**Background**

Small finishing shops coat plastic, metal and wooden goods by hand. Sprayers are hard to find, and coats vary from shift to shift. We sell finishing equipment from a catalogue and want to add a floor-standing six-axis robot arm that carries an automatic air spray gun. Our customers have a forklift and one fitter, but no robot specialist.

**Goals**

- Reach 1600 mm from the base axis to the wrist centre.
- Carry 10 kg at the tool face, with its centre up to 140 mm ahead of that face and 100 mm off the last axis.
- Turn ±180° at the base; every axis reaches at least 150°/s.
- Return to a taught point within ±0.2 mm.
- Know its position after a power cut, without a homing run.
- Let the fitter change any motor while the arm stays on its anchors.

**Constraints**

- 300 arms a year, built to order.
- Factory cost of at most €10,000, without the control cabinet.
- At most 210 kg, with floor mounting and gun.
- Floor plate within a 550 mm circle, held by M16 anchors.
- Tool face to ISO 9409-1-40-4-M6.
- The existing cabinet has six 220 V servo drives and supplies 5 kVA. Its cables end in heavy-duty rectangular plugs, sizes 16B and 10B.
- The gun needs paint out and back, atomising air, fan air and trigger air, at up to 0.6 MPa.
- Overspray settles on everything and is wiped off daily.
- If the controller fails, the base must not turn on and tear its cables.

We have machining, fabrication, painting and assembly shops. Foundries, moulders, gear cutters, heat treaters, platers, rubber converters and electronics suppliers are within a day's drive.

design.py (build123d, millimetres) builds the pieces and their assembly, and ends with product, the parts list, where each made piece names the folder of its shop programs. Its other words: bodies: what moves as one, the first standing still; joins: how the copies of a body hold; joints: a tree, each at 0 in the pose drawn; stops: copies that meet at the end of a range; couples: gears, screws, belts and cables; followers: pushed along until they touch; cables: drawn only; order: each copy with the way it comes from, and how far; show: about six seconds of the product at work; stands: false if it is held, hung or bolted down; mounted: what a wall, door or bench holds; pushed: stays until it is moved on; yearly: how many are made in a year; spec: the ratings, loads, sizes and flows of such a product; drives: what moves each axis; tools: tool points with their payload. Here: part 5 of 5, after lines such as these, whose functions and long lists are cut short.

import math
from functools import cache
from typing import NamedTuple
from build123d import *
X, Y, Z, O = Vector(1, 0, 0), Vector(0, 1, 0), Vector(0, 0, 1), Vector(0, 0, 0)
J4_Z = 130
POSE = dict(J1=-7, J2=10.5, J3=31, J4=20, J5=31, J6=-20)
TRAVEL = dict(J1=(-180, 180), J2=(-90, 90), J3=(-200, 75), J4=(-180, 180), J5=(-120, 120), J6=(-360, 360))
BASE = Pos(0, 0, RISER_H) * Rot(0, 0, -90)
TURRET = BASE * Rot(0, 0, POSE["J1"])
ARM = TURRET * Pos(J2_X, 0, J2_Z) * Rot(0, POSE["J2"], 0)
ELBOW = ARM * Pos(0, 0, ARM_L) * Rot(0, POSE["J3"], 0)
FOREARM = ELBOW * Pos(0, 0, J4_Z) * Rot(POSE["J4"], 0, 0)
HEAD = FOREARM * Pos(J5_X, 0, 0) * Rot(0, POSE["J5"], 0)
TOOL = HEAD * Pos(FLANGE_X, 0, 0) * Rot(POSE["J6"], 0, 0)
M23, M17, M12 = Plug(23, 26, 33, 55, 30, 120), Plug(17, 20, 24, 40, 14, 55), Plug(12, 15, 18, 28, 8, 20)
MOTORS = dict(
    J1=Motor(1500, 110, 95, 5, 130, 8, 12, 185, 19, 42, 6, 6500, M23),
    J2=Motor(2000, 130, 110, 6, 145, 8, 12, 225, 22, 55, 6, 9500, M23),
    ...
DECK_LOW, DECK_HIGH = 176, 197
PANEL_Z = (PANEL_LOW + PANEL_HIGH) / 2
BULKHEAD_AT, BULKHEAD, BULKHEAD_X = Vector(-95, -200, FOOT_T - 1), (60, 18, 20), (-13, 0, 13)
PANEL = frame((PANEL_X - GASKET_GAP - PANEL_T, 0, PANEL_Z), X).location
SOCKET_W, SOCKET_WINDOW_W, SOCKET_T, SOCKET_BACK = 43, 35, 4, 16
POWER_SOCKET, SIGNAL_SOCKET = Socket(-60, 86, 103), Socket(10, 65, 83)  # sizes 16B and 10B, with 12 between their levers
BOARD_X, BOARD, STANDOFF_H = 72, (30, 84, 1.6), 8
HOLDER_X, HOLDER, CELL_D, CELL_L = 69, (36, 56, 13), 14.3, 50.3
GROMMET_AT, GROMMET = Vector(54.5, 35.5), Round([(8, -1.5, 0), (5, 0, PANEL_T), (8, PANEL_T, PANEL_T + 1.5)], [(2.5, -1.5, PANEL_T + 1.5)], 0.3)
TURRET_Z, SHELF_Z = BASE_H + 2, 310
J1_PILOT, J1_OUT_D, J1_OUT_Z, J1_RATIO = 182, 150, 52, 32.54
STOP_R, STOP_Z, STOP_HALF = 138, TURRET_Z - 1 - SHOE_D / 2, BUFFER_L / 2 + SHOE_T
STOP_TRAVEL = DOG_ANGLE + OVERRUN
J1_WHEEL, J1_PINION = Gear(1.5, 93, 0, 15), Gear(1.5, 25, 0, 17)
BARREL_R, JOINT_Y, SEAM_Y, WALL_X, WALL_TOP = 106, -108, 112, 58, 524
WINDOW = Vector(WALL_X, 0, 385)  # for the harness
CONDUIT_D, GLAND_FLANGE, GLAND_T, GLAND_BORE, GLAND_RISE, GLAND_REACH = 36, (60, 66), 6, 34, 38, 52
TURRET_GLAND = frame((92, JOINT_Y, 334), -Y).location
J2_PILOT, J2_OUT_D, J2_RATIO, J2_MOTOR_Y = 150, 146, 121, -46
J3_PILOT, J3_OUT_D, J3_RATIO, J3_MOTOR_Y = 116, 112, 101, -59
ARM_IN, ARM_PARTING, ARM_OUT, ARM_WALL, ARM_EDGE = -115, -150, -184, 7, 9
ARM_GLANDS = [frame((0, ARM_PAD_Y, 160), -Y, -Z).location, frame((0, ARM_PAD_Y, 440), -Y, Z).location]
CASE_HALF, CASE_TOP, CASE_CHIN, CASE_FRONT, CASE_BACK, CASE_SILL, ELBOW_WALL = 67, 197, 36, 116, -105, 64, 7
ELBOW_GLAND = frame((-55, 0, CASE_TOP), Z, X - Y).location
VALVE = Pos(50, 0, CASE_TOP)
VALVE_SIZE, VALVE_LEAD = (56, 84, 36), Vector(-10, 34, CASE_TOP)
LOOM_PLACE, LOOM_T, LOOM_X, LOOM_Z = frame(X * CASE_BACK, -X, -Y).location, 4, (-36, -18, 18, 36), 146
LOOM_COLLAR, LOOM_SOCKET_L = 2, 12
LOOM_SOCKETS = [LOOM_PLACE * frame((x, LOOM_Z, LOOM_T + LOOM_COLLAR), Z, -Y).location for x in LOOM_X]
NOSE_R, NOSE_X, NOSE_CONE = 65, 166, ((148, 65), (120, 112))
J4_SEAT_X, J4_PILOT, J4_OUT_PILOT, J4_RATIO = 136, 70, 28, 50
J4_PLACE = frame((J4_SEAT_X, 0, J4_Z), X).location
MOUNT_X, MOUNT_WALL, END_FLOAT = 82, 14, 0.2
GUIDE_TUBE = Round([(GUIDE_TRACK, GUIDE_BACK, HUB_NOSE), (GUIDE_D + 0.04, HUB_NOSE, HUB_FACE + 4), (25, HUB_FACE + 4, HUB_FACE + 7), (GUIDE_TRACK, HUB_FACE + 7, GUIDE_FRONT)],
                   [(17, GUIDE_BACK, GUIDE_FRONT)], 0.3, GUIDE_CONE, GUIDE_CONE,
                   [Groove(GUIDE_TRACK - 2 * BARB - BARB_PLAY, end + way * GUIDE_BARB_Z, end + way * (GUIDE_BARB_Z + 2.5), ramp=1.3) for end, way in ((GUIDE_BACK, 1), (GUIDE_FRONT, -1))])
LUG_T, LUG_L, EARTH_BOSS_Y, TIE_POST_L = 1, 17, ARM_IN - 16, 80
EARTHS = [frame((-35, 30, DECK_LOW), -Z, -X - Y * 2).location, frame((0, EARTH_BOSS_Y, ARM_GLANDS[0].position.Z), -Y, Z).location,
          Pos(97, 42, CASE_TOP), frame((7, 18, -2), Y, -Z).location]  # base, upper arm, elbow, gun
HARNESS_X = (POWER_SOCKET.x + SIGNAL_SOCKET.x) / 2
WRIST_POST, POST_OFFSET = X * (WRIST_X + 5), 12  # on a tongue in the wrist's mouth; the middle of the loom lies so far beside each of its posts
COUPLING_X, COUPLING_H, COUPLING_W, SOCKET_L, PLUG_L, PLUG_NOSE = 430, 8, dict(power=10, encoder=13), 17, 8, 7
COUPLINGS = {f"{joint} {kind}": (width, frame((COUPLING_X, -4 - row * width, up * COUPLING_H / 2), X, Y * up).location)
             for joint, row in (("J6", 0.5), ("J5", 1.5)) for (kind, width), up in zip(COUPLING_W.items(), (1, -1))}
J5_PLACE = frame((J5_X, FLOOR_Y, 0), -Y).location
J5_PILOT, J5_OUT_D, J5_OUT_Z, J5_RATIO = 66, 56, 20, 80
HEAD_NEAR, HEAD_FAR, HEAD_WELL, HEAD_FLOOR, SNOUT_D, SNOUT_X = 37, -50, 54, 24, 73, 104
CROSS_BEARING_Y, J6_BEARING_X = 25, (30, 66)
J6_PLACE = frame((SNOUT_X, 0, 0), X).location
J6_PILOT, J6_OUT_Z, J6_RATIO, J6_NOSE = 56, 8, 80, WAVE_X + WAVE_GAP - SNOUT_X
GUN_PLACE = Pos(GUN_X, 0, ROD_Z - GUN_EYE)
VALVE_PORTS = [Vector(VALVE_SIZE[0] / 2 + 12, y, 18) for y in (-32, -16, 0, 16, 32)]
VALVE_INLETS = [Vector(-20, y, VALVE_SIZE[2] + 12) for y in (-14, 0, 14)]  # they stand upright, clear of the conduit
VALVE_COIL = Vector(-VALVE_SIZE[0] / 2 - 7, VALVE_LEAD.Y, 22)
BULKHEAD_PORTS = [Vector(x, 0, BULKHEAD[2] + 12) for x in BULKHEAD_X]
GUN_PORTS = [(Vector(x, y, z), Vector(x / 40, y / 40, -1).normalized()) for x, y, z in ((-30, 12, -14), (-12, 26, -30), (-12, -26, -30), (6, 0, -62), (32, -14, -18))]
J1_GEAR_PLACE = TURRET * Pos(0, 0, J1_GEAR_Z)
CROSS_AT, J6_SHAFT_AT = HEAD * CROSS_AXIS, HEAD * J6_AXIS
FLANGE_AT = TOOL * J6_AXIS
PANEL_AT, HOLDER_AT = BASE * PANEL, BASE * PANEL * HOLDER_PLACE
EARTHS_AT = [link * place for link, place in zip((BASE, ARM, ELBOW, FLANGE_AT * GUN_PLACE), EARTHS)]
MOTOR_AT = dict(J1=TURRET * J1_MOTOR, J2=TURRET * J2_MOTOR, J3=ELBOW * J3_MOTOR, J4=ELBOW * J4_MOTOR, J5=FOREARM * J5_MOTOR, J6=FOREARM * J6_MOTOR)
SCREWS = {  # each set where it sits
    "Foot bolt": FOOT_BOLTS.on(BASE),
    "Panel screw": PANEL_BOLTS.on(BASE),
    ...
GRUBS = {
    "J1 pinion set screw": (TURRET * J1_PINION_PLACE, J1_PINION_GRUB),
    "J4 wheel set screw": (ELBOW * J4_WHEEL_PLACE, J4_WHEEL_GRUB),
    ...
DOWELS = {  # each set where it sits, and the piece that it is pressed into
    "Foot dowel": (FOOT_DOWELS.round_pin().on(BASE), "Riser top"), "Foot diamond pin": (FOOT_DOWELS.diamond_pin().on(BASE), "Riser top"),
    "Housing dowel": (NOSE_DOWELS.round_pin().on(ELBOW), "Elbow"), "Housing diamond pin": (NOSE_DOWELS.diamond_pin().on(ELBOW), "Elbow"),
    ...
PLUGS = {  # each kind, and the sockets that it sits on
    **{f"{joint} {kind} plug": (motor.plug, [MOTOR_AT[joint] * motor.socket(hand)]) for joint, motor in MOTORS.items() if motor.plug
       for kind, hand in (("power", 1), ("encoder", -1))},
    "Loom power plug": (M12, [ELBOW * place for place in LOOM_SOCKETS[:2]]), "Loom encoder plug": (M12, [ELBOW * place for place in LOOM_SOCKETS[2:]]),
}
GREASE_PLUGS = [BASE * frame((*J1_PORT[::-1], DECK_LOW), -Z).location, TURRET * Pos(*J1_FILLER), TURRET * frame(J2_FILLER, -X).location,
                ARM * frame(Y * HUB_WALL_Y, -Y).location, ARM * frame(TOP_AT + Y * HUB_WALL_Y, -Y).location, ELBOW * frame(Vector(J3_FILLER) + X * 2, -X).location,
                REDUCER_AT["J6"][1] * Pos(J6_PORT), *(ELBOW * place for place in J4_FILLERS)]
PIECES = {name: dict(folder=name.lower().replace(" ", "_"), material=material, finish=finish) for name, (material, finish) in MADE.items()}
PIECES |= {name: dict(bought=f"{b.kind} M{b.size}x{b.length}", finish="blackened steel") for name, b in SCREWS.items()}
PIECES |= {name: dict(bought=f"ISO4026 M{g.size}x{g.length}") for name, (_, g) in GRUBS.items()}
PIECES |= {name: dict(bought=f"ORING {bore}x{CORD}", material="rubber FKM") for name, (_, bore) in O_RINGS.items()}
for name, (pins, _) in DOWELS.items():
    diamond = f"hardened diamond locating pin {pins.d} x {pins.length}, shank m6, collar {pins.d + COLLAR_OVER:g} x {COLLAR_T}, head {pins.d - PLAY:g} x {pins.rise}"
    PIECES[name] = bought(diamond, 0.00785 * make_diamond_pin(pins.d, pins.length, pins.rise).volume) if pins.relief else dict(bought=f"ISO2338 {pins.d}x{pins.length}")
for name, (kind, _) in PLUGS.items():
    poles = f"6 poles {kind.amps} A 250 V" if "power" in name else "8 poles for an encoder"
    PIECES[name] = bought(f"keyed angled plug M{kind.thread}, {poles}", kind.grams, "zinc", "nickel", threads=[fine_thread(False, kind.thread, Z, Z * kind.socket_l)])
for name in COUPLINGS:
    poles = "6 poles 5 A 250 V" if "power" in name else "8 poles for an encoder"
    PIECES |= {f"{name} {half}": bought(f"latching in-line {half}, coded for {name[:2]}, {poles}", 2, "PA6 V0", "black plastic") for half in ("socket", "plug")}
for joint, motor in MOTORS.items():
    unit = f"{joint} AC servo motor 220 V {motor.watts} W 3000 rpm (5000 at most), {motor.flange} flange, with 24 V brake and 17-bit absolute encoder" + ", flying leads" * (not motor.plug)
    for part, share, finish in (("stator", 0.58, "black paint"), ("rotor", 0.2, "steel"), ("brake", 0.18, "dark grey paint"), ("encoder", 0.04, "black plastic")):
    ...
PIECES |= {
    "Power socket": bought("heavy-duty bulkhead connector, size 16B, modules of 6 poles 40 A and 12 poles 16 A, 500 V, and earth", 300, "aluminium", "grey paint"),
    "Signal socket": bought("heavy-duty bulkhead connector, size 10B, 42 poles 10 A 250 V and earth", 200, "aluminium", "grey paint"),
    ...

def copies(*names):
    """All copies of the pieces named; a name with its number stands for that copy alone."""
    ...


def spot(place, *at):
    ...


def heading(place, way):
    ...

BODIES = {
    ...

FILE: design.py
    "J1 rotor": copies("J1 rotor", "J1 pinion", "J1 pinion set screw"),
    "J2 rotor": copies("J2 rotor", "J2 reducer input", "J2 input screw"),
    "J3 rotor": copies("J3 rotor", "J3 reducer input", "J3 input screw"),
    "J4 wave generator": copies("J4 reducer input", "J4 wheel", "J4 wheel set screw", "J4 mount bearing inner", "J4 cover bearing inner"),
    "J4 rotor": copies("J4 rotor", "J4 pinion", "J4 pinion set screw"),
    "J5 wave generator": copies("J5 reducer input", "J5 pulley", "J5 pulley screw"),
    "J5 rotor": copies("J5 rotor", "J5 motor pulley", "J5 motor pulley set screw"),
    "J6 wave generator": copies("J6 reducer input", "J6 input screw", "J6 shaft", "J6 bearing inner-1", "J6 bearing inner-2", "Driven mitre gear", "Driven mitre set screw", "Mitre shim-2"),
    "J6 cross shaft": copies("Cross shaft", "Cross bearing inner-1", "Cross bearing inner-2", "Driving mitre gear", "Driving mitre set screw", "J6 pulley", "J6 pulley set screw", "Mitre shim-1"),
    "J6 rotor": copies("J6 rotor", "J6 motor pulley", "J6 motor pulley set screw"),
}


def hinge(name, on, moves, place, way, at=O):
    travel = dict(range=[end - POSE[name] for end in TRAVEL[name]]) if name in TRAVEL else {}
    return dict(name=name, type="hinge", on=on, moves=moves, at=spot(place, at), axis=heading(place, way), **travel)


JOINTS = [
    hinge("J1", "base", "turret", TURRET, Z, Z * TURRET_Z),
    hinge("J2", "turret", "upper arm", ARM, Y, Y * JOINT_Y),
    hinge("J3", "upper arm", "elbow", ELBOW, Y, Y * JOINT_Y),
    hinge("J4", "elbow", "forearm", FOREARM, X, X * NOSE_X),
    hinge("J5", "forearm", "head", HEAD, Y, Y * HEAD_NEAR),
    hinge("J6", "head", "tool", TOOL, X),
    hinge("J1 stop", "base", "J1 stop", BASE, Z, Z * STOP_Z) | dict(range=[-STOP_TRAVEL, STOP_TRAVEL]),
    *(hinge(name, on, name, place, way) for name, on, place, way in [
        ("J1 centre gear", "turret", J1_GEAR_PLACE, Z), ("J1 rotor", "turret", MOTOR_AT["J1"], -Z), ("J2 rotor", "turret", MOTOR_AT["J2"], -Z),
        ("J3 rotor", "elbow", MOTOR_AT["J3"], -Z), ("J4 wave generator", "elbow", ELBOW * J4_PLACE, Z), ("J4 rotor", "elbow", MOTOR_AT["J4"], Z),
        ("J5 wave generator", "forearm", FOREARM * J5_PLACE, -Z), ("J5 rotor", "forearm", MOTOR_AT["J5"], Z), ("J6 wave generator", "head", HEAD * J6_PLACE, Z),
        ("J6 cross shaft", "head", CROSS_AT * Pos(0, 0, CROSS_BEARING_Y), Z), ("J6 rotor", "forearm", MOTOR_AT["J6"], Z)]),
]


def reduction(joint, follows, ratio):
    return dict(follows=follows, drive=joint, ratio=ratio, between=copies(f"{joint} reducer input", f"{joint} reducer output"), unit=True)

COUPLES = [
    reduction("J1", "J1 centre gear", -J1_RATIO),
    dict(follows="J1 rotor", drive="J1 centre gear", ratio=-J1_WHEEL.teeth / J1_PINION.teeth, between=copies("J1 pinion", "Centre gear")),
    reduction("J2", "J2 rotor", J2_RATIO),
    reduction("J3", "J3 rotor", -J3_RATIO),
    reduction("J4", "J4 wave generator", -J4_RATIO),
    dict(follows="J4 rotor", drive="J4 wave generator", ratio=-1, between=copies("J4 pinion", "J4 wheel")),
    reduction("J5", "J5 wave generator", -J5_RATIO),
    dict(follows="J5 rotor", drive="J5 wave generator", between=copies("J5 motor pulley", "J5 pulley"), belt="J5 belt-1"),
    reduction("J6", "J6 wave generator", -J6_RATIO),
    dict(follows="J6 cross shaft", drive="J6 wave generator", ratio=-1, between=copies("Driving mitre gear", "Driven mitre gear")),
    dict(follows="J6 rotor", drive="J6 cross shaft", between=copies("J6 motor pulley", "J6 pulley"), belt="J6 belt-1"),
]
# The lesser of what the reducer is rated for and what the motor gives through it, at 80% (cycloidal) or 70% (strain wave).
# The controller limits each range, and J1 has its buffered stop beyond that. The wrist bears the 10 kg with their centre up to 100 from the J6 axis
# and 140 in front of the flange (9.8 N m on J6, 28.5 on J5); the gun and its bracket weigh 1.5 kg. The J6 motor makes 4800 rpm at full speed.
RATINGS = dict(J1=(460, 1200, 150), J2=(600, 1500, 150), J3=(190, 570, 175), J4=(33, 73, 360), J5=(29, 56, 225), J6=(10, 30, 360))  # N m rated and peak, degrees a second
DRIVES = [dict(joint=joint, by=copies(f"{joint} stator", f"{joint} rotor"), rated=rated, peak=peak, speed=speed, brake=True, **({"with": "J5"} if joint == "J6" else {}))
          for joint, (rated, peak, speed) in RATINGS.items()]


def put(names, place=BASE, way=Z, travel=60):
    return {"put": copies(*names.split(", ")) if names[0] != "@" else [names], "from": heading(place, way), "travel": travel}


def first(names):
    return {"put": copies(*names.split(", "))}


def drive_in(name, more=10):
    return put(name, Location(), SCREWS[name].way, SCREWS[name].length + more)


def one_by_one(name):
    return [drive_in(name) | {"put": [copy]} for copy in copies(name)]


def lock(name):
    return put(name, GRUBS[name][0], X, GRUBS[name][1].hub - GRUBS[name][1].tip + 2)


def group(name, *steps):
    return dict(group=name, steps=list(steps))


def motor_unit(joint):
    return f"{joint} stator, {joint} rotor, {joint} brake, {joint} encoder"


def reducer_unit(joint):
    return f"{joint} reducer case, {joint} reducer output, {joint} reducer input"


def plug(number):
    return put(f"Grease plug-{number}", GREASE_PLUGS[number - 1], Z, 15)


def pin(name):
    return put(name, Location(), DOWELS[name][0].way, DOWELS[name][0].length + 5)


def plug_in(name):
    return [put(f"{name} {kind} plug", PLUGS[f"{name} {kind} plug"][1][0], Z, 15) for kind in ("power", "encoder")]


def couple_up(name):
    place = FOREARM * COUPLINGS[name][1]
    return [put(f"{name} socket", place, Y, 20), put(f"{name} plug", place, -Z, 10)]


def wrist_drive(joint):
    return group(f"{joint} motor", first(motor_unit(joint)), put(f"{joint} motor plate", FOREARM, Y, 40), drive_in(f"{joint} motor screw"),
                 put(f"{joint} motor pulley", FOREARM, Y, 40), lock(f"{joint} motor pulley set screw"))


ORDER = [
    group("J1 reducer", first(reducer_unit("J1")), put("Centre gear"), drive_in("Centre gear screw"), put("Centre bearing inner, Centre bearing outer"), put("J1 case O-ring")),
    group("turret", first("Turret"), put("@J1 reducer", BASE, -Z, 80), drive_in("J1 case screw"), put("Stop dog", BASE, -Z, 20), drive_in("Stop dog screw")),
    group("pedestal", first("Base"), put("Deck plug", BASE, Z, 15), pin("J1 dowel"), put("J1 carrier O-ring"), put("@turret", BASE, Z, 80), drive_in("J1 carrier screw"), put("Cable tube O-ring", BASE, -Z, 20),
          put("Cable tube", BASE, -Z, 340), drive_in("Cable tube screw"), plug(1), put("Earth lug-1", BASE, -Z, 20), drive_in("Base earth screw"), put("Cable bush-1", BASE, -Z, 20)),
    first("Riser foot"), put("Riser drum"), put("Riser top"), pin("Foot dowel"), pin("Foot diamond pin"),
    put("@pedestal"), *one_by_one("Foot bolt"), put("Hose bulkhead"), drive_in("Bulkhead screw"),
    group("buffer", first("Stop buffer"), put("Stop shoe-1", BASE, Y, 20), put("Stop shoe-2", BASE, -Y, 20)),
    put("@buffer", BASE, -X, 160), put("Stop cover", BASE, -X, 20), drive_in("Stop cover screw"),
    put("J1 lip seal"), put("Cable bush-2", BASE, Z, 20), plug(2), plug(3), put("Tie post-2", BASE, Z, 20), put("J1 motor O-ring"),
    group("J1 motor", first(motor_unit("J1")), put("J1 pinion", BASE, -Z), lock("J1 pinion set screw")),
    put("@J1 motor"), drive_in("J1 motor screw"),
    put("J2 case O-ring", TURRET, -Y), put(reducer_unit("J2"), TURRET, -Y, 80), drive_in("J2 case screw"),
    put("J2 motor O-ring", TURRET, Y, 20), put(motor_unit("J2"), TURRET, Y, 230), drive_in("J2 motor screw"), drive_in("J2 input screw"),
    put("Conduit elbow-1", TURRET, -Y), drive_in("Turret conduit screw"),
    group("arm", first("Upper arm"), pin("J2 dowel"), pin("J3 dowel"), put("J2 output O-ring, J3 output O-ring", ARM, Y, 40), put("Earth lug-2", ARM, -Y, 70), drive_in("Arm earth screw", 70)),
    put("@arm", TURRET, -Y), put("J2 clamp ring", ARM, -Y), drive_in("J2 output screw"), plug(4),
    group("elbow", first("Elbow"), put("J3 case O-ring", ELBOW, -Y), put(reducer_unit("J3"), ELBOW, -Y), drive_in("J3 case screw"),
          put("J3 motor O-ring", ELBOW, Y, 20), put(motor_unit("J3"), ELBOW, Y, 180), drive_in("J3 motor screw"), drive_in("J3 input screw"), plug(6),
          pin("Housing dowel"), pin("Housing diamond pin")),
    put("@elbow", ELBOW, Y), put("J3 clamp ring", ARM, -Y), drive_in("J3 output screw"), plug(5),
    group("J4 motor", first(motor_unit("J4")), put("J4 pinion", ELBOW, X, 40), lock("J4 pinion set screw")),
    group("J4 mount", first("J4 motor mount"), put("J4 lip seal", ELBOW, X, 40), put("J4 mount bearing inner, J4 mount bearing outer", ELBOW, X, 40)),
    group("J4 hub", first("J4 hub"), pin("Tube dowel"), put("Seal sleeve", ELBOW, -X, 40), put("Guide tube", ELBOW, X, 130), put("Guide bush-2", ELBOW, X, 15)),
    group("J4 reducer", first(reducer_unit("J4")), put("J4 cover bearing inner, J4 cover bearing outer", ELBOW, -X, 40), put("J4 wheel", ELBOW, -X, 40), lock("J4 wheel set screw")),
    group("J4 drive", first("J4 housing"), put("J4 bearing outer, J4 bearing inner", ELBOW, X), drive_in("J4 bearing screw"), put("J4 output seal", ELBOW, X, 20),
          put("@J4 hub", ELBOW, X, 120), drive_in("Hub screw"), plug(8), plug(9),
          put("@J4 reducer", ELBOW, -X, 90), drive_in("J4 case screw"), drive_in("J4 output screw"),
          pin("Mount dowel"), pin("Mount diamond pin"), put("@J4 mount", ELBOW, -X), drive_in("J4 mount screw"), put("Guide bush-1", ELBOW, -X, 15),
          put("@J4 motor", ELBOW, -X), drive_in("J4 motor screw"), *plug_in("J4")),
    put("@J4 drive", ELBOW, X, 180), drive_in("J4 housing screw"),  # unplugged under the back cover, it comes out again as one cartridge, for a change of motor
    put("Forearm tube", ELBOW, X), *one_by_one("Tube screw"),
    group("cross shaft", first("Cross shaft"), put("Mitre shim-1", HEAD, -Y, 30), put("Driving mitre gear", HEAD, -Y, 30), lock("Driving mitre set screw")),
    group("J6 shaft", first("J6 shaft"), put("J6 bearing inner-1, J6 bearing outer-1", HEAD, -X, 40), put("Bearing spacer", HEAD, X), put("J6 bearing inner-2, J6 bearing outer-2", HEAD, X, 40),
          put("Mitre shim-2", HEAD, -X, 30), put("Driven mitre gear", HEAD, -X, 30), lock("Driven mitre set screw")),
    wrist_drive("J5"), wrist_drive("J6"),
    group("head", first("Wrist head"), pin("J5 dowel")),
    group("wrist", first("Wrist body"), pin("Wrist dowel"), put(reducer_unit("J5"), FOREARM, Y), drive_in("J5 case screw"), put("@head", FOREARM, -Y, 20), drive_in("J5 output screw"),
          put("Cross bearing inner-1, Cross bearing outer-1", HEAD, -Y, 90), put("@cross shaft", HEAD, -Y, 150),
          put("@J6 shaft", HEAD, X, 110), put("Wave washer", HEAD, X), put(reducer_unit("J6"), HEAD, X), drive_in("J6 case screw"), drive_in("J6 input screw", 20), plug(7),
          put("Tool flange", HEAD, X, 20), drive_in("Flange screw"), put("Head lid", HEAD, -Y, 20), drive_in("Head lid screw"),
          put("J5 pulley", FOREARM, Y, 40), drive_in("J5 pulley screw"),
          put("@J5 motor", FOREARM, Y, 130), put("@J6 motor", FOREARM, Y, 130), drive_in("J6 plate screw"), drive_in("J5 plate screw"),
          dict(put=["J5 belt-1"], in_place="wound"), put("Bearing bridge", FOREARM, Y, 40), drive_in("Bridge screw"), put("Cross bearing inner-2, Cross bearing outer-2", FOREARM, Y, 30),
          put("J6 pulley", FOREARM, Y, 30), lock("J6 pulley set screw"), dict(put=["J6 belt-1"], in_place="wound"),
          put("Tie post-4", FOREARM, -X, 20), *(step for name in COUPLINGS for step in couple_up(name)), dict(put=["Socket tie-1"], in_place="tied")),
    put("@wrist", FOREARM, X, 100), *one_by_one("Wrist screw"),
    put("Conduit elbow-2, Conduit elbow-3", ARM, -Y), drive_in("Arm conduit screw"), put("Conduit elbow-4", ELBOW, Z), drive_in("Elbow conduit screw"),
    group("loom plate", first("Loom plate"), put("Loom power socket, Loom encoder socket", ELBOW, -X, 20), put("Tie post-3", ELBOW, X, 20)),
    put("@loom plate", ELBOW, -X, 100), drive_in("Loom plate screw"), *plug_in("Loom"), *plug_in("J1"), *plug_in("J2"), *plug_in("J3"),
    group("panel", first("Connector panel"), put("Standoff", PANEL_AT, -Z, 20), put("Power socket, Signal socket", PANEL_AT, -Z, 30), drive_in("Socket screw"),
          put("Grommet", PANEL_AT, -Z, 10), put("Tie post-1", PANEL_AT, Z, 20), put("Battery board", PANEL_AT), drive_in("Board screw"), put("Cell holder", HOLDER_AT), drive_in("Holder screw")),
    put("Panel gasket", BASE, -X), put("@panel", BASE, -X, 100), drive_in("Panel screw"),
    put("Cell", HOLDER_AT), put("Battery gasket", HOLDER_AT), put("Battery cover", HOLDER_AT), drive_in("Battery cover screw"),
    put("Hood", TURRET, Z, 230), drive_in("Hood screw"),
    put("Shoulder gasket", TURRET, Y, 100), put("Shoulder cover", TURRET, Y, 100), drive_in("Shoulder cover screw", 80),
    put("Root lid, Top lid", ARM, -Y), drive_in("Root lid screw"), drive_in("Top lid screw"),
    put("Elbow cap", ELBOW, Y), drive_in("Cap screw"), put("Back cover", ELBOW, -X), drive_in("Back cover screw"),
    put("Belt gasket", FOREARM, Y), put("Belt cover", FOREARM, Y), drive_in("Belt cover screw"),
    put("Side gasket", FOREARM, -Y), put("Side cover", FOREARM, -Y), drive_in("Side cover screw"),
    put("Valve gland", ELBOW, Z, 20), put("Valve block", ELBOW, Z), drive_in("Valve screw"), put("Earth lug-3", EARTHS_AT[2], Z, 20), drive_in("Elbow earth screw"),
    group("adaptor", first("Gun adaptor"), pin("Flange dowel"), put("Post dowel", TOOL, X, 20)),
    put("@adaptor", TOOL, X), drive_in("Adaptor screw"), put("Gun post", TOOL, X),
    put("Post screw", TOOL, X, 200), put("Gun rod", FLANGE_AT, -X, 100), lock("Rod set screw"), put("Spray gun", FLANGE_AT, -X), lock("Gun set screw"),
    put("Earth lug-4", EARTHS_AT[3], Z, 20), drive_in("Gun earth screw"),
]

JOINS = [
    ["Riser drum-1", "Riser foot-1", "weld"], ["Riser drum-1", "Riser top-1", "weld"],  # MIG fillets, 5 mm
    *([copy, "Connector panel-1", "press"] for copy in copies("Standoff")),  # self-clinching, drawn without their heads
    *([copy, "Cell holder-1", "snap"] for copy in copies("Cell")),
    *([f"{name} plug-1", f"{name} socket-1", "snap"] for name in COUPLINGS),
    *(["Socket tie-1", copy, "tie"] for copy in copies("Tie post-4", *(f"{name} socket" for name in COUPLINGS))),
    ["Centre bearing inner-1", "Centre gear-1", "press"],
    ["Centre bearing outer-1", "Turret-1", "press"],  # the turret is warmed by 40 K, so that no force goes through the balls
    ["J1 lip seal-1", "Turret-1", "press"], ["J4 lip seal-1", "J4 motor mount-1", "press"],
    ["Guide tube-1", "J4 hub-1", "press"], ["Seal sleeve-1", "J4 hub-1", "press"], ["J4 output seal-1", "J4 housing-1", "press"],
    ["Guide bush-1", "Guide tube-1", "snap"], ["Guide bush-2", "Guide tube-1", "snap"],
    ["J4 mount bearing outer-1", "J4 motor mount-1", "press"], ["J4 cover bearing inner-1", "J4 reducer input-1", "press"],
    *([copy, "Stop buffer-1", "press"] for copy in copies("Stop shoe")),
    ["Cable bush-1", "Cable tube-1", "snap"], ["Cable bush-2", "Cable tube-1", "snap"],
    *([copy, f"{holder}-1", "press"] for name, (_, holder) in DOWELS.items() for copy in copies(name)),
    ["Post dowel-1", "Gun adaptor-1", "press"],
    ["Cross bearing outer-1", "Wrist head-1", "press"], ["Cross bearing outer-2", "Bearing bridge-1", "press"],
    ["J6 bearing inner-1", "J6 shaft-1", "press"], ["J6 bearing inner-2", "J6 shaft-1", "press"],
]

# ---------------------------------------------------------------- cables and hoses
LINKS = {"base": BASE, "turret": TURRET, "upper arm": ARM, "elbow": ELBOW, "forearm": FOREARM, "tool": FLANGE_AT}


def via(body, *stations, place=Location()):
    """Stations (point, heading) in a link's frame; one without a heading follows the curve."""
    link = LINKS[body] * place
    return [(body, Vector(spot(link, at)), way and Vector(heading(link, way))) for at, way in stations]


def laid(stations):
    bend = lambda k: ((stations[k][1] - stations[k - 1][1]).normalized() + (stations[k + 1][1] - stations[k][1]).normalized()).normalized()
    return [(body, at, way or bend(k)) for k, (body, at, way) in enumerate(stations)]


def abreast(stations, across, radius, angle, shift=0, twist=0):
    """The same way for one cable of a bundle, so far from a middle that lies shift against across; it winds by twist from station to station."""
    stations, shifted = laid(stations), []
    last = stations[0][2]
    offset = across.rotate(Axis(O, last), angle) * radius - across * shift
    for body, at, way in stations:
        if last.cross(way).length > 0.001:
            offset = offset.rotate(Axis(O, last.cross(way)), last.get_angle(way))
        shifted.append((body, at + offset, way))
        last, offset = way, offset.rotate(Axis(O, way), twist)
    return shifted


def cable(d, finish, stations):
    return dict(d=d, finish=finish, through=[[body, [round(v, 2) for v in at], [round(v, 4) for v in way]] for body, at, way in laid(stations)])


LOWER_LOOP = (via("turret", ((GLAND_REACH, 0, GLAND_RISE), X), place=TURRET_GLAND)
              + via("turret", ((247, -180, 325), None), ((282, -236, 355), None), ((270, -271, 412), None))
              + via("upper arm", ((14, -243, 43), None)) + via("upper arm", ((GLAND_REACH, 0, GLAND_RISE), -X), place=ARM_GLANDS[0]))
UPPER_LOOP = (via("upper arm", ((GLAND_REACH, 0, GLAND_RISE), X), place=ARM_GLANDS[1])
              + via("upper arm", ((0, -240, 614), None), ((54, -253, 684), None), ((194, -208, 747), None), ((220, -165, 805), None), ((185, -103, 871), None))
              + via("elbow", ((GLAND_REACH, 0, GLAND_RISE), -X), place=ELBOW_GLAND))


def through_gland(body, place, outward):
    stations = [(O, Z), ((0, 0, 12), Z), ((GLAND_RISE - 12, 0, GLAND_RISE), X)]
    return via(body, *(stations if outward else [(at, -way) for at, way in stations[::-1]]), place=place)


# The harness is tied to the connector panel, lies in a loose turn in the base, rises through the bushes of the cable tube, and is tied again
# on the turret. The 1.05 m between the ties twist by 170 degrees a metre at most, and let the panel come out. It leaves the hood by the window.
HARNESS_TIE_Z, BUNDLE_SHIFT = 78, 3.5
RISE = (via("base", ((HARNESS_X, 0, HARNESS_TIE_Z), Z), place=PANEL)
        + via("base", ((-78, -72, 76), None), ((0, -132, 60), None), ((100, -92, 48), None), ((134, 10, 42), None), ((85, 108, 42), None), ((-15, 122, 46), None),
              ((-62, 60, 58), None), ((-20, 8, 96), None), ((0, 0, DECK_LOW - 16), Z)) + via("turret", ((0, 0, SHELF_Z + 8), Z)))
TO_WINDOW = RISE + via("turret", ((20, -18, 364), None), (WINDOW + (4, -18, -6), X))
TO_ARM = (TO_WINDOW + via("turret", ((99, -40, 354), None), ((TURRET_GLAND.position.X, JOINT_Y + 12, TURRET_GLAND.position.Z), -Y))
          + through_gland("turret", TURRET_GLAND, True)[1:] + LOWER_LOOP + through_gland("upper arm", ARM_GLANDS[0], False))
TO_ELBOW = (TO_ARM + via("upper arm", *(((0, ARM_PARTING + 2, gland.position.Z + bend), Z) for gland, bend in zip(ARM_GLANDS, (40, -40))))
            + through_gland("upper arm", ARM_GLANDS[1], True) + UPPER_LOOP + through_gland("elbow", ELBOW_GLAND, False)[:-1]
            + via("elbow", (ELBOW_GLAND.position - Z * 11, -Z)))

# The wrist's loom is tied under the post of the loom plate, runs straight through the bushes of the guide tube, lies in a loose coil in the forearm,
# and is tied again to the wrist's post. The 1.1 m between the ties twist by 165 degrees a metre at most.
LOOM_TIES_X, WRIST_TIES_X = (-39, -32), (393, 400)
COIL_R, COIL_TURNS, COIL_FROM, COIL_PITCH, LOOM_TWIST = 27, 4, 268, 19, -4
COIL = [(227, 7, -75), (245, 20, -30), (260, 26, 5), *((COIL_FROM + COIL_PITCH * k / 8, COIL_R, 45 * (k + 1)) for k in range(8 * COIL_TURNS + 1)),
        (349, 25, 85), (359, 21, 129), (376, 16, 168)]  # x, radius, angle
GUIDE = (via("elbow", ((LOOM_TIES_X[0], 0, J4_Z), X), ((MOUNT_X - 18, 0, J4_Z), X))
         + via("forearm", (X * (NOSE_X + GUIDE_TUBE.ends[1] + 4), X), *((X * x + (Y * r).rotate(Axis.X, a), None) for x, r, a in COIL), ((WRIST_TIES_X[0], -POST_OFFSET, 0), X)))
POWER, SIGNAL = "orange rubber", "green rubber"


def plugged(body, joint, hand):
    motor = MOTORS[joint]
    return via(body, (motor.outlet, -X), place=LINKS[body].inverse() * MOTOR_AT[joint] * motor.socket(hand))


def lead(d, finish, socket, trunk, lane, tail):
    start = via("base", ((socket.x, 0, SOCKET_BACK), Z), place=PANEL)
    return cable(d, finish, abreast(start + trunk, Vector(heading(BASE, Z)), *lane, BUNDLE_SHIFT) + tail)


def power(joint, body, d, trunk, lane, tail):
    return lead(d, POWER, POWER_SOCKET, trunk, lane, tail + plugged(body, joint, 1))


def encoder(joint, body, trunk, lane, tail):
    return lead(5, SIGNAL, SIGNAL_SOCKET, trunk, lane, tail + plugged(body, joint, -1))


def wrist_leads(joint, hand, number, lane, guide_lane, *stations):
    """The harness's lead to a socket of the loom plate, the loom's lead from there through J4 to its in-line plug, and the motor's flying lead."""
    d, finish, socket, kind = (6, POWER, POWER_SOCKET, "power") if hand > 0 else (5, SIGNAL, SIGNAL_SOCKET, "encoder")
    place, y, pair = LOOM_SOCKETS[number], -LOOM_X[number], COUPLINGS[f"{joint} {kind}"][1]
    bight = via("elbow", (M12.outlet, X), place=place) + via("elbow", ((CASE_BACK - 3, y, 97), X))
    return [lead(d, finish, socket, TO_ELBOW, (7.5, lane), via("elbow", (-Z * LOOM_SOCKET_L, Z), place=place)),
            cable(d, finish, bight + abreast(GUIDE, Vector(heading(ELBOW, Z)), 4.3, guide_lane, twist=LOOM_TWIST) + via("forearm", (-Z * PLUG_L, Z), place=pair)),
            cable(d, finish, via("forearm", (Z * SOCKET_L, Z), place=pair) + via("forearm", *stations) + plugged("forearm", joint, hand))]


def tie(body, centre, along, across, finish="white plastic"):
    """A cable tie, given by the two half axes of what it goes round."""
    along, across = Vector(along), Vector(across)
    turns = [math.radians(a) for a in (0, 60, 120, 180, 240, 300, 355)]
    return cable(2.5, finish, via(body, *((Vector(centre) + along * math.cos(a) + across * math.sin(a), across * math.cos(a) - along * math.sin(a)) for a in turns)))


def tie_round(station, toward, r, bulge=0, finish="white plastic"):
    """A tie round a bundle at one of its stations, drawn out by bulge toward a point."""
    body, at, way = station
    back = LINKS[body].inverse()
    out, way = Vector(heading(back, toward - at)), Vector(heading(back, way))
    return tie(body, Vector(spot(back, at)) + out * bulge / 2, out * (r + bulge / 2), way.cross(out) * r, finish)


def to_lug(body, place):
    return via(body, ((LUG_L, 0, 2.6), -X), place=place)


TIE_X, TIE = 402, ((69, 78), (48, 127), (47.5, 187), (47.5, 255), (47.5, 323), (48, 23), (69, 72))  # round the hoses and the forearm: radius, angle
HOSE_WAY = via("forearm", ((235, 0, 76), None), ((TIE_X, 15, 55), X), ((510, 20, 88), None), ((610, 35, 125), None), ((735, 85, 170), None))


def hose(start, d, finish, lane, bow, stations, end):
    bundle = abreast(start + HOSE_WAY + via("forearm", (bow, None)) + end, Vector(heading(ELBOW, Z)), *lane)[1:-2]
    return cable(d, finish, start + bundle + via("forearm", (bow, None)) + via("tool", *((at, None) for at in stations), place=GUN_PLACE) + end)


def gun_hose(port, d, finish, lane, bow, stations):
    mouth, way = GUN_PORTS[port]
    return hose(via("elbow", (VALVE_PORTS[port], X), place=VALVE), d, finish, (6.2, lane), bow, stations, via("tool", (mouth, -way), place=GUN_PLACE))


def along_conduits(lane):
    """The way of a supply hose on the two conduits, to which it is tied."""
    return abreast(LOWER_LOOP, Vector(heading(TURRET, Z)), 26, lane, twist=-46) + abreast(UPPER_LOOP, Vector(heading(ARM, -Y)), 26, 315 + lane, twist=-10)[:-2]


def supply(port, d, finish, lane):
    """From the bulkhead in a free bight of 1 m behind the base, which J1 winds round it, and up the conduits to the valve block."""
    x = BULKHEAD_X[port]
    bight = (via("base", (BULKHEAD_AT + BULKHEAD_PORTS[port], Z), ((-170, -200, 110 + x), -X), ((-350, -200, 90 + x), -X), ((-450 - x, -195, 190), Z))
             + via("turret", ((-340, -190 - x / 2, 300), None), ((-60, -165 - x / 2, 352), None)))
    inlet = VALVE_INLETS[port]
    return cable(d, finish, bight + along_conduits(lane) + via("elbow", (inlet + (10, -50, 46), None), (inlet, -Z), place=VALVE))


# Supply: the cabinet (left out) takes 220 V three-phase, 5 kVA. Its stop buttons and door switch open two contactors ahead of the drives and
# drop the 24 V of the brakes, which then close by their springs.
# Power socket: six servo drives behind the cabinet's breaker, 220 V, rated/peak for 3 s. On the six 40 A poles J1 8/24 A and J2 10/30 A (2.5 mm2);
# on the twelve 16 A poles J3 4/12 A (0.75), J4 2.6/8, J5 1.5/4.5, J6 1/3 A (0.5). Each orange cable has three phases, earth and the pair for the brake.
# Signal socket, 38 of 42 poles: six green encoder cables (5 V 0.2 A from each drive, and RS-485), the six pairs from the 24 V 1 A brake relays,
# and the grey lead from the controller's 24 V 0.5 A output to the trigger valve. The battery board adds its fused 3.6 V to each encoder cable.
# Earth: yellow leads go from the power socket to the base and the upper arm; turret, elbow and wrist are earthed by their motors' bare flanges,
# and the gun by a clear lead from the elbow that lies among its hoses
# The brake pairs and battery leads branch off behind the panel; these branches are not drawn
# The harness and the wrist's loom are drawn in with their contacts crimped on, and these are then clipped into the plugs.
# The gun's hoses slide in their ties, and each is 0.8 m from the forearm to the gun: enough for the whole range of J4, J5 or J6, though not for
# all three ends at once. The upper conduit is 670 long, and J3 needs 620 at most.
CABLES = [
    power("J1", "turret", 8.5, RISE, (14.8, 18), via("turret", ((-10, -30, 420), None), ((-12, -39, 463), Z))),
    encoder("J1", "turret", RISE, (13, 48), via("turret", ((-16, 30, 420), None), ((-18, 39, 468), Z))),
    power("J2", "turret", 8.5, TO_WINDOW, (14.8, -18), via("turret", ((98, 24, 404), None), ((96, 80, 446), None), ((96, 136, 450), Y))),
    encoder("J2", "turret", TO_WINDOW, (13, -48), via("turret", ((86, 20, 420), None), ((94, 80, 490), None), ((100, 142, 514), Y))),
    power("J3", "elbow", 7, TO_ELBOW, (0, 0), via("elbow", ((-61, 13, 146), None), ((-66, 26, 105), None), ((-62, 12, 22), None), ((-56, 56, -26), Y))),
    encoder("J3", "elbow", TO_ELBOW, (7.5, 0), via("elbow", ((-52, 20, 110), None), ((-52, 34, 54), None), ((-52, 64, 30), Y))),
    power("J4", "elbow", 6, TO_ELBOW, (7.5, 45), []),
    encoder("J4", "elbow", TO_ELBOW, (7.5, 315), []),
    *wrist_leads("J5", 1, 0, 135, 315),
    *wrist_leads("J6", 1, 1, 225, 225, ((486, -30, 20), None), ((516, -36, 21), X)),
    *wrist_leads("J5", -1, 2, 180, 45),
    *wrist_leads("J6", -1, 3, 90, 135, ((486, -30, -20), None), ((516, -36, -21), X)),
    lead(4, "grey rubber", SIGNAL_SOCKET, TO_ELBOW, (7.5, 270),
         via("elbow", ((-33, 17, 158), None), (VALVE_LEAD - Z * 12, Z), (VALVE_LEAD + Z * 22, Z), (VALVE_LEAD + (12.5, 0, 34.5), X)) + via("elbow", (VALVE_COIL, -Z), place=VALVE)),
    cable(3.5, "yellow rubber", via("base", ((POWER_SOCKET.x, 30, SOCKET_BACK), Z), place=PANEL)
          + via("base", ((-120, -80, 128), None), ((-20, -110, 135), None), ((10, -60, 135), None), ((-50, -40, 145), None), ((-54, -8, 168), (1, 2, 0.5))) + to_lug("base", EARTHS[0])),
    lead(3.5, "yellow rubber", POWER_SOCKET, TO_ARM, (12.3, -70), via("upper arm", ((0, -162, 205), Z), ((0, -147, 222), Y), ((0, -133.6, 205), -Z)) + to_lug("upper arm", EARTHS[1])),
    *(tie("base", (PANEL.position.X + z, HARNESS_X, PANEL_Z - 4.5), (0, 0, 22), (0, 17, 0)) for z in (HARNESS_TIE_Z - 7, HARNESS_TIE_Z)),
    *(tie("turret", (24 + k, -29, 364 + k), (0, 28.5, 0), (-15, 0, 13)) for k in (0, 5)),
    *(tie("elbow", (x, 0, J4_Z + 4.5), (0, 0, 13), (0, 10, 0)) for x in LOOM_TIES_X),
    *(tie("forearm", (x, -8.5, 0), (0, 14, 0), (0, 0, 10)) for x in WRIST_TIES_X),
    cable(2.5, "red rubber", via("base", ((GROMMET_AT.X, HOLDER[1] / 2, -9), Y), (GROMMET_AT - Z * 1.5, Z), (GROMMET_AT + Z * 24, Z), ((62, 33, 33), None), ((BOARD_X, 30, 20), -Z), place=PANEL)),
    cable(4, "grey rubber", via("base", ((BOARD_X, -8, 20), Z), ((46, -14, 46), None), ((SIGNAL_SOCKET.x + 10, -22, SOCKET_BACK), -Z), place=PANEL)),
    cable(CONDUIT_D, "black plastic", LOWER_LOOP),
    cable(CONDUIT_D, "black plastic", UPPER_LOOP),
    supply(0, 6, "red plastic", 18),  # air
    supply(1, 8, "white plastic", 0),  # paint
    supply(2, 6, "white plastic", -18),  # paint return
    *(tie_round((laid(LOWER_LOOP) + laid(UPPER_LOOP))[k], along_conduits(0)[k][1], CONDUIT_D / 2 + 2, 12, f"{colour} plastic")
      for k, colour in ((1, "white"), (3, "white"), (4, "white"), (7, "black"), (10, "black"))),
    gun_hose(0, 6, "blue plastic", 0, (795, 75, 180), [(80, 180, -225), (15, 105, -140), (-30, 40, -65)]),  # fan air
    gun_hose(1, 6, "blue plastic", 72, (785, 85, 170), [(110, 175, -255), (50, 95, -160), (-5, 50, -80)]),  # atomising air
    gun_hose(2, 8, "white plastic", 288, (805, 65, 185), [(70, 185, -225), (25, 100, -165), (-12, -8, -100)]),  # paint
    gun_hose(3, 6, "white plastic", 216, (800, 75, 170), [(80, 175, -215), (40, 100, -150), (16, 20, -105)]),  # paint return
    gun_hose(4, 6, "red plastic", 144, (785, 90, 160), [(120, 160, -230), (90, 70, -165), (65, -5, -80)]),  # trigger air
    hose(via("elbow", ((LUG_L, 0, 2.6), X), place=EARTHS[2]), 2.5, "clear", (0, 0), (795, 78, 173), [(88, 178, -228), (36, 100, -152), (8, 34, -70)], to_lug("tool", GUN_PLACE * EARTHS[3])),
    cable(2.5, "white plastic", via("forearm", *((X * TIE_X + (Y * r).rotate(Axis.X, a), Z.rotate(Axis.X, a)) for r, a in TIE))),
    *(tie_round(station, station[1] + station[2].cross(Z), 11) for station in laid(via("elbow", (VALVE_PORTS[2], X), place=VALVE) + HOSE_WAY + via("forearm", ((795, 78, 173), X)))[1::3]),
]


product = {
    "name": "Six-axis spraying robot arm, 1600 mm",
    "yearly": 300,
    "pieces": PIECES,
    "bodies": BODIES,
    "joins": JOINS,
    "joints": JOINTS,
    "stops": [{"joint": "J1 stop", "at": end, "between": [shoe, "Base-1"]} for end, shoe in zip((-STOP_TRAVEL, STOP_TRAVEL), copies("Stop shoe"))],
    "followers": [{"joint": "J1 stop", "between": [shoe, "Stop dog-1"], "pushed": True} for shoe in copies("Stop shoe")],
    "couples": COUPLES,
    "drives": DRIVES,
    "tools": [{"on": "Tool flange-1", "at": spot(TOOL), "payload_kg": 10}],
    "cables": CABLES,
    "order": ORDER,
    "stands": False,
    "mounted": ["Riser foot-1"],
    "show": [
        {"move": {"J1": -50, "J2": 30, "J3": -25, "J4": -20, "J5": 15, "J6": -50}, "seconds": 1.3},
        {"move": {"J1": 50, "J6": 50}, "seconds": 1.6, "steady": True},
        {"move": {"J2": 12, "J3": -5, "J4": 40, "J5": 45}, "seconds": 0.6},
        {"move": {"J1": -50, "J4": -80, "J6": -50}, "seconds": 1.6, "steady": True},
        {"move": {"J1": -10, "J2": -15, "J3": -35, "J4": -20, "J5": -80, "J6": 90}, "seconds": 1},
        {"move": {"J1": 0, "J2": 0, "J3": 0, "J4": 0, "J5": 0, "J6": 0}, "seconds": 1},
    ],
    "spec": {"grams": 184000, "volts": 220, "watts": 4950, "mates": [["Tool flange-1", "PCD 40"]],
             "flows": [{"of": "paint", "bar": 3, "bore": 1, "in": spot(FLANGE_AT * GUN_PLACE, GUN_PORTS[2][0] - GUN_PORTS[2][1] * 2), "out": spot(FLANGE_AT * GUN_PLACE, Z * 47)}]},
}
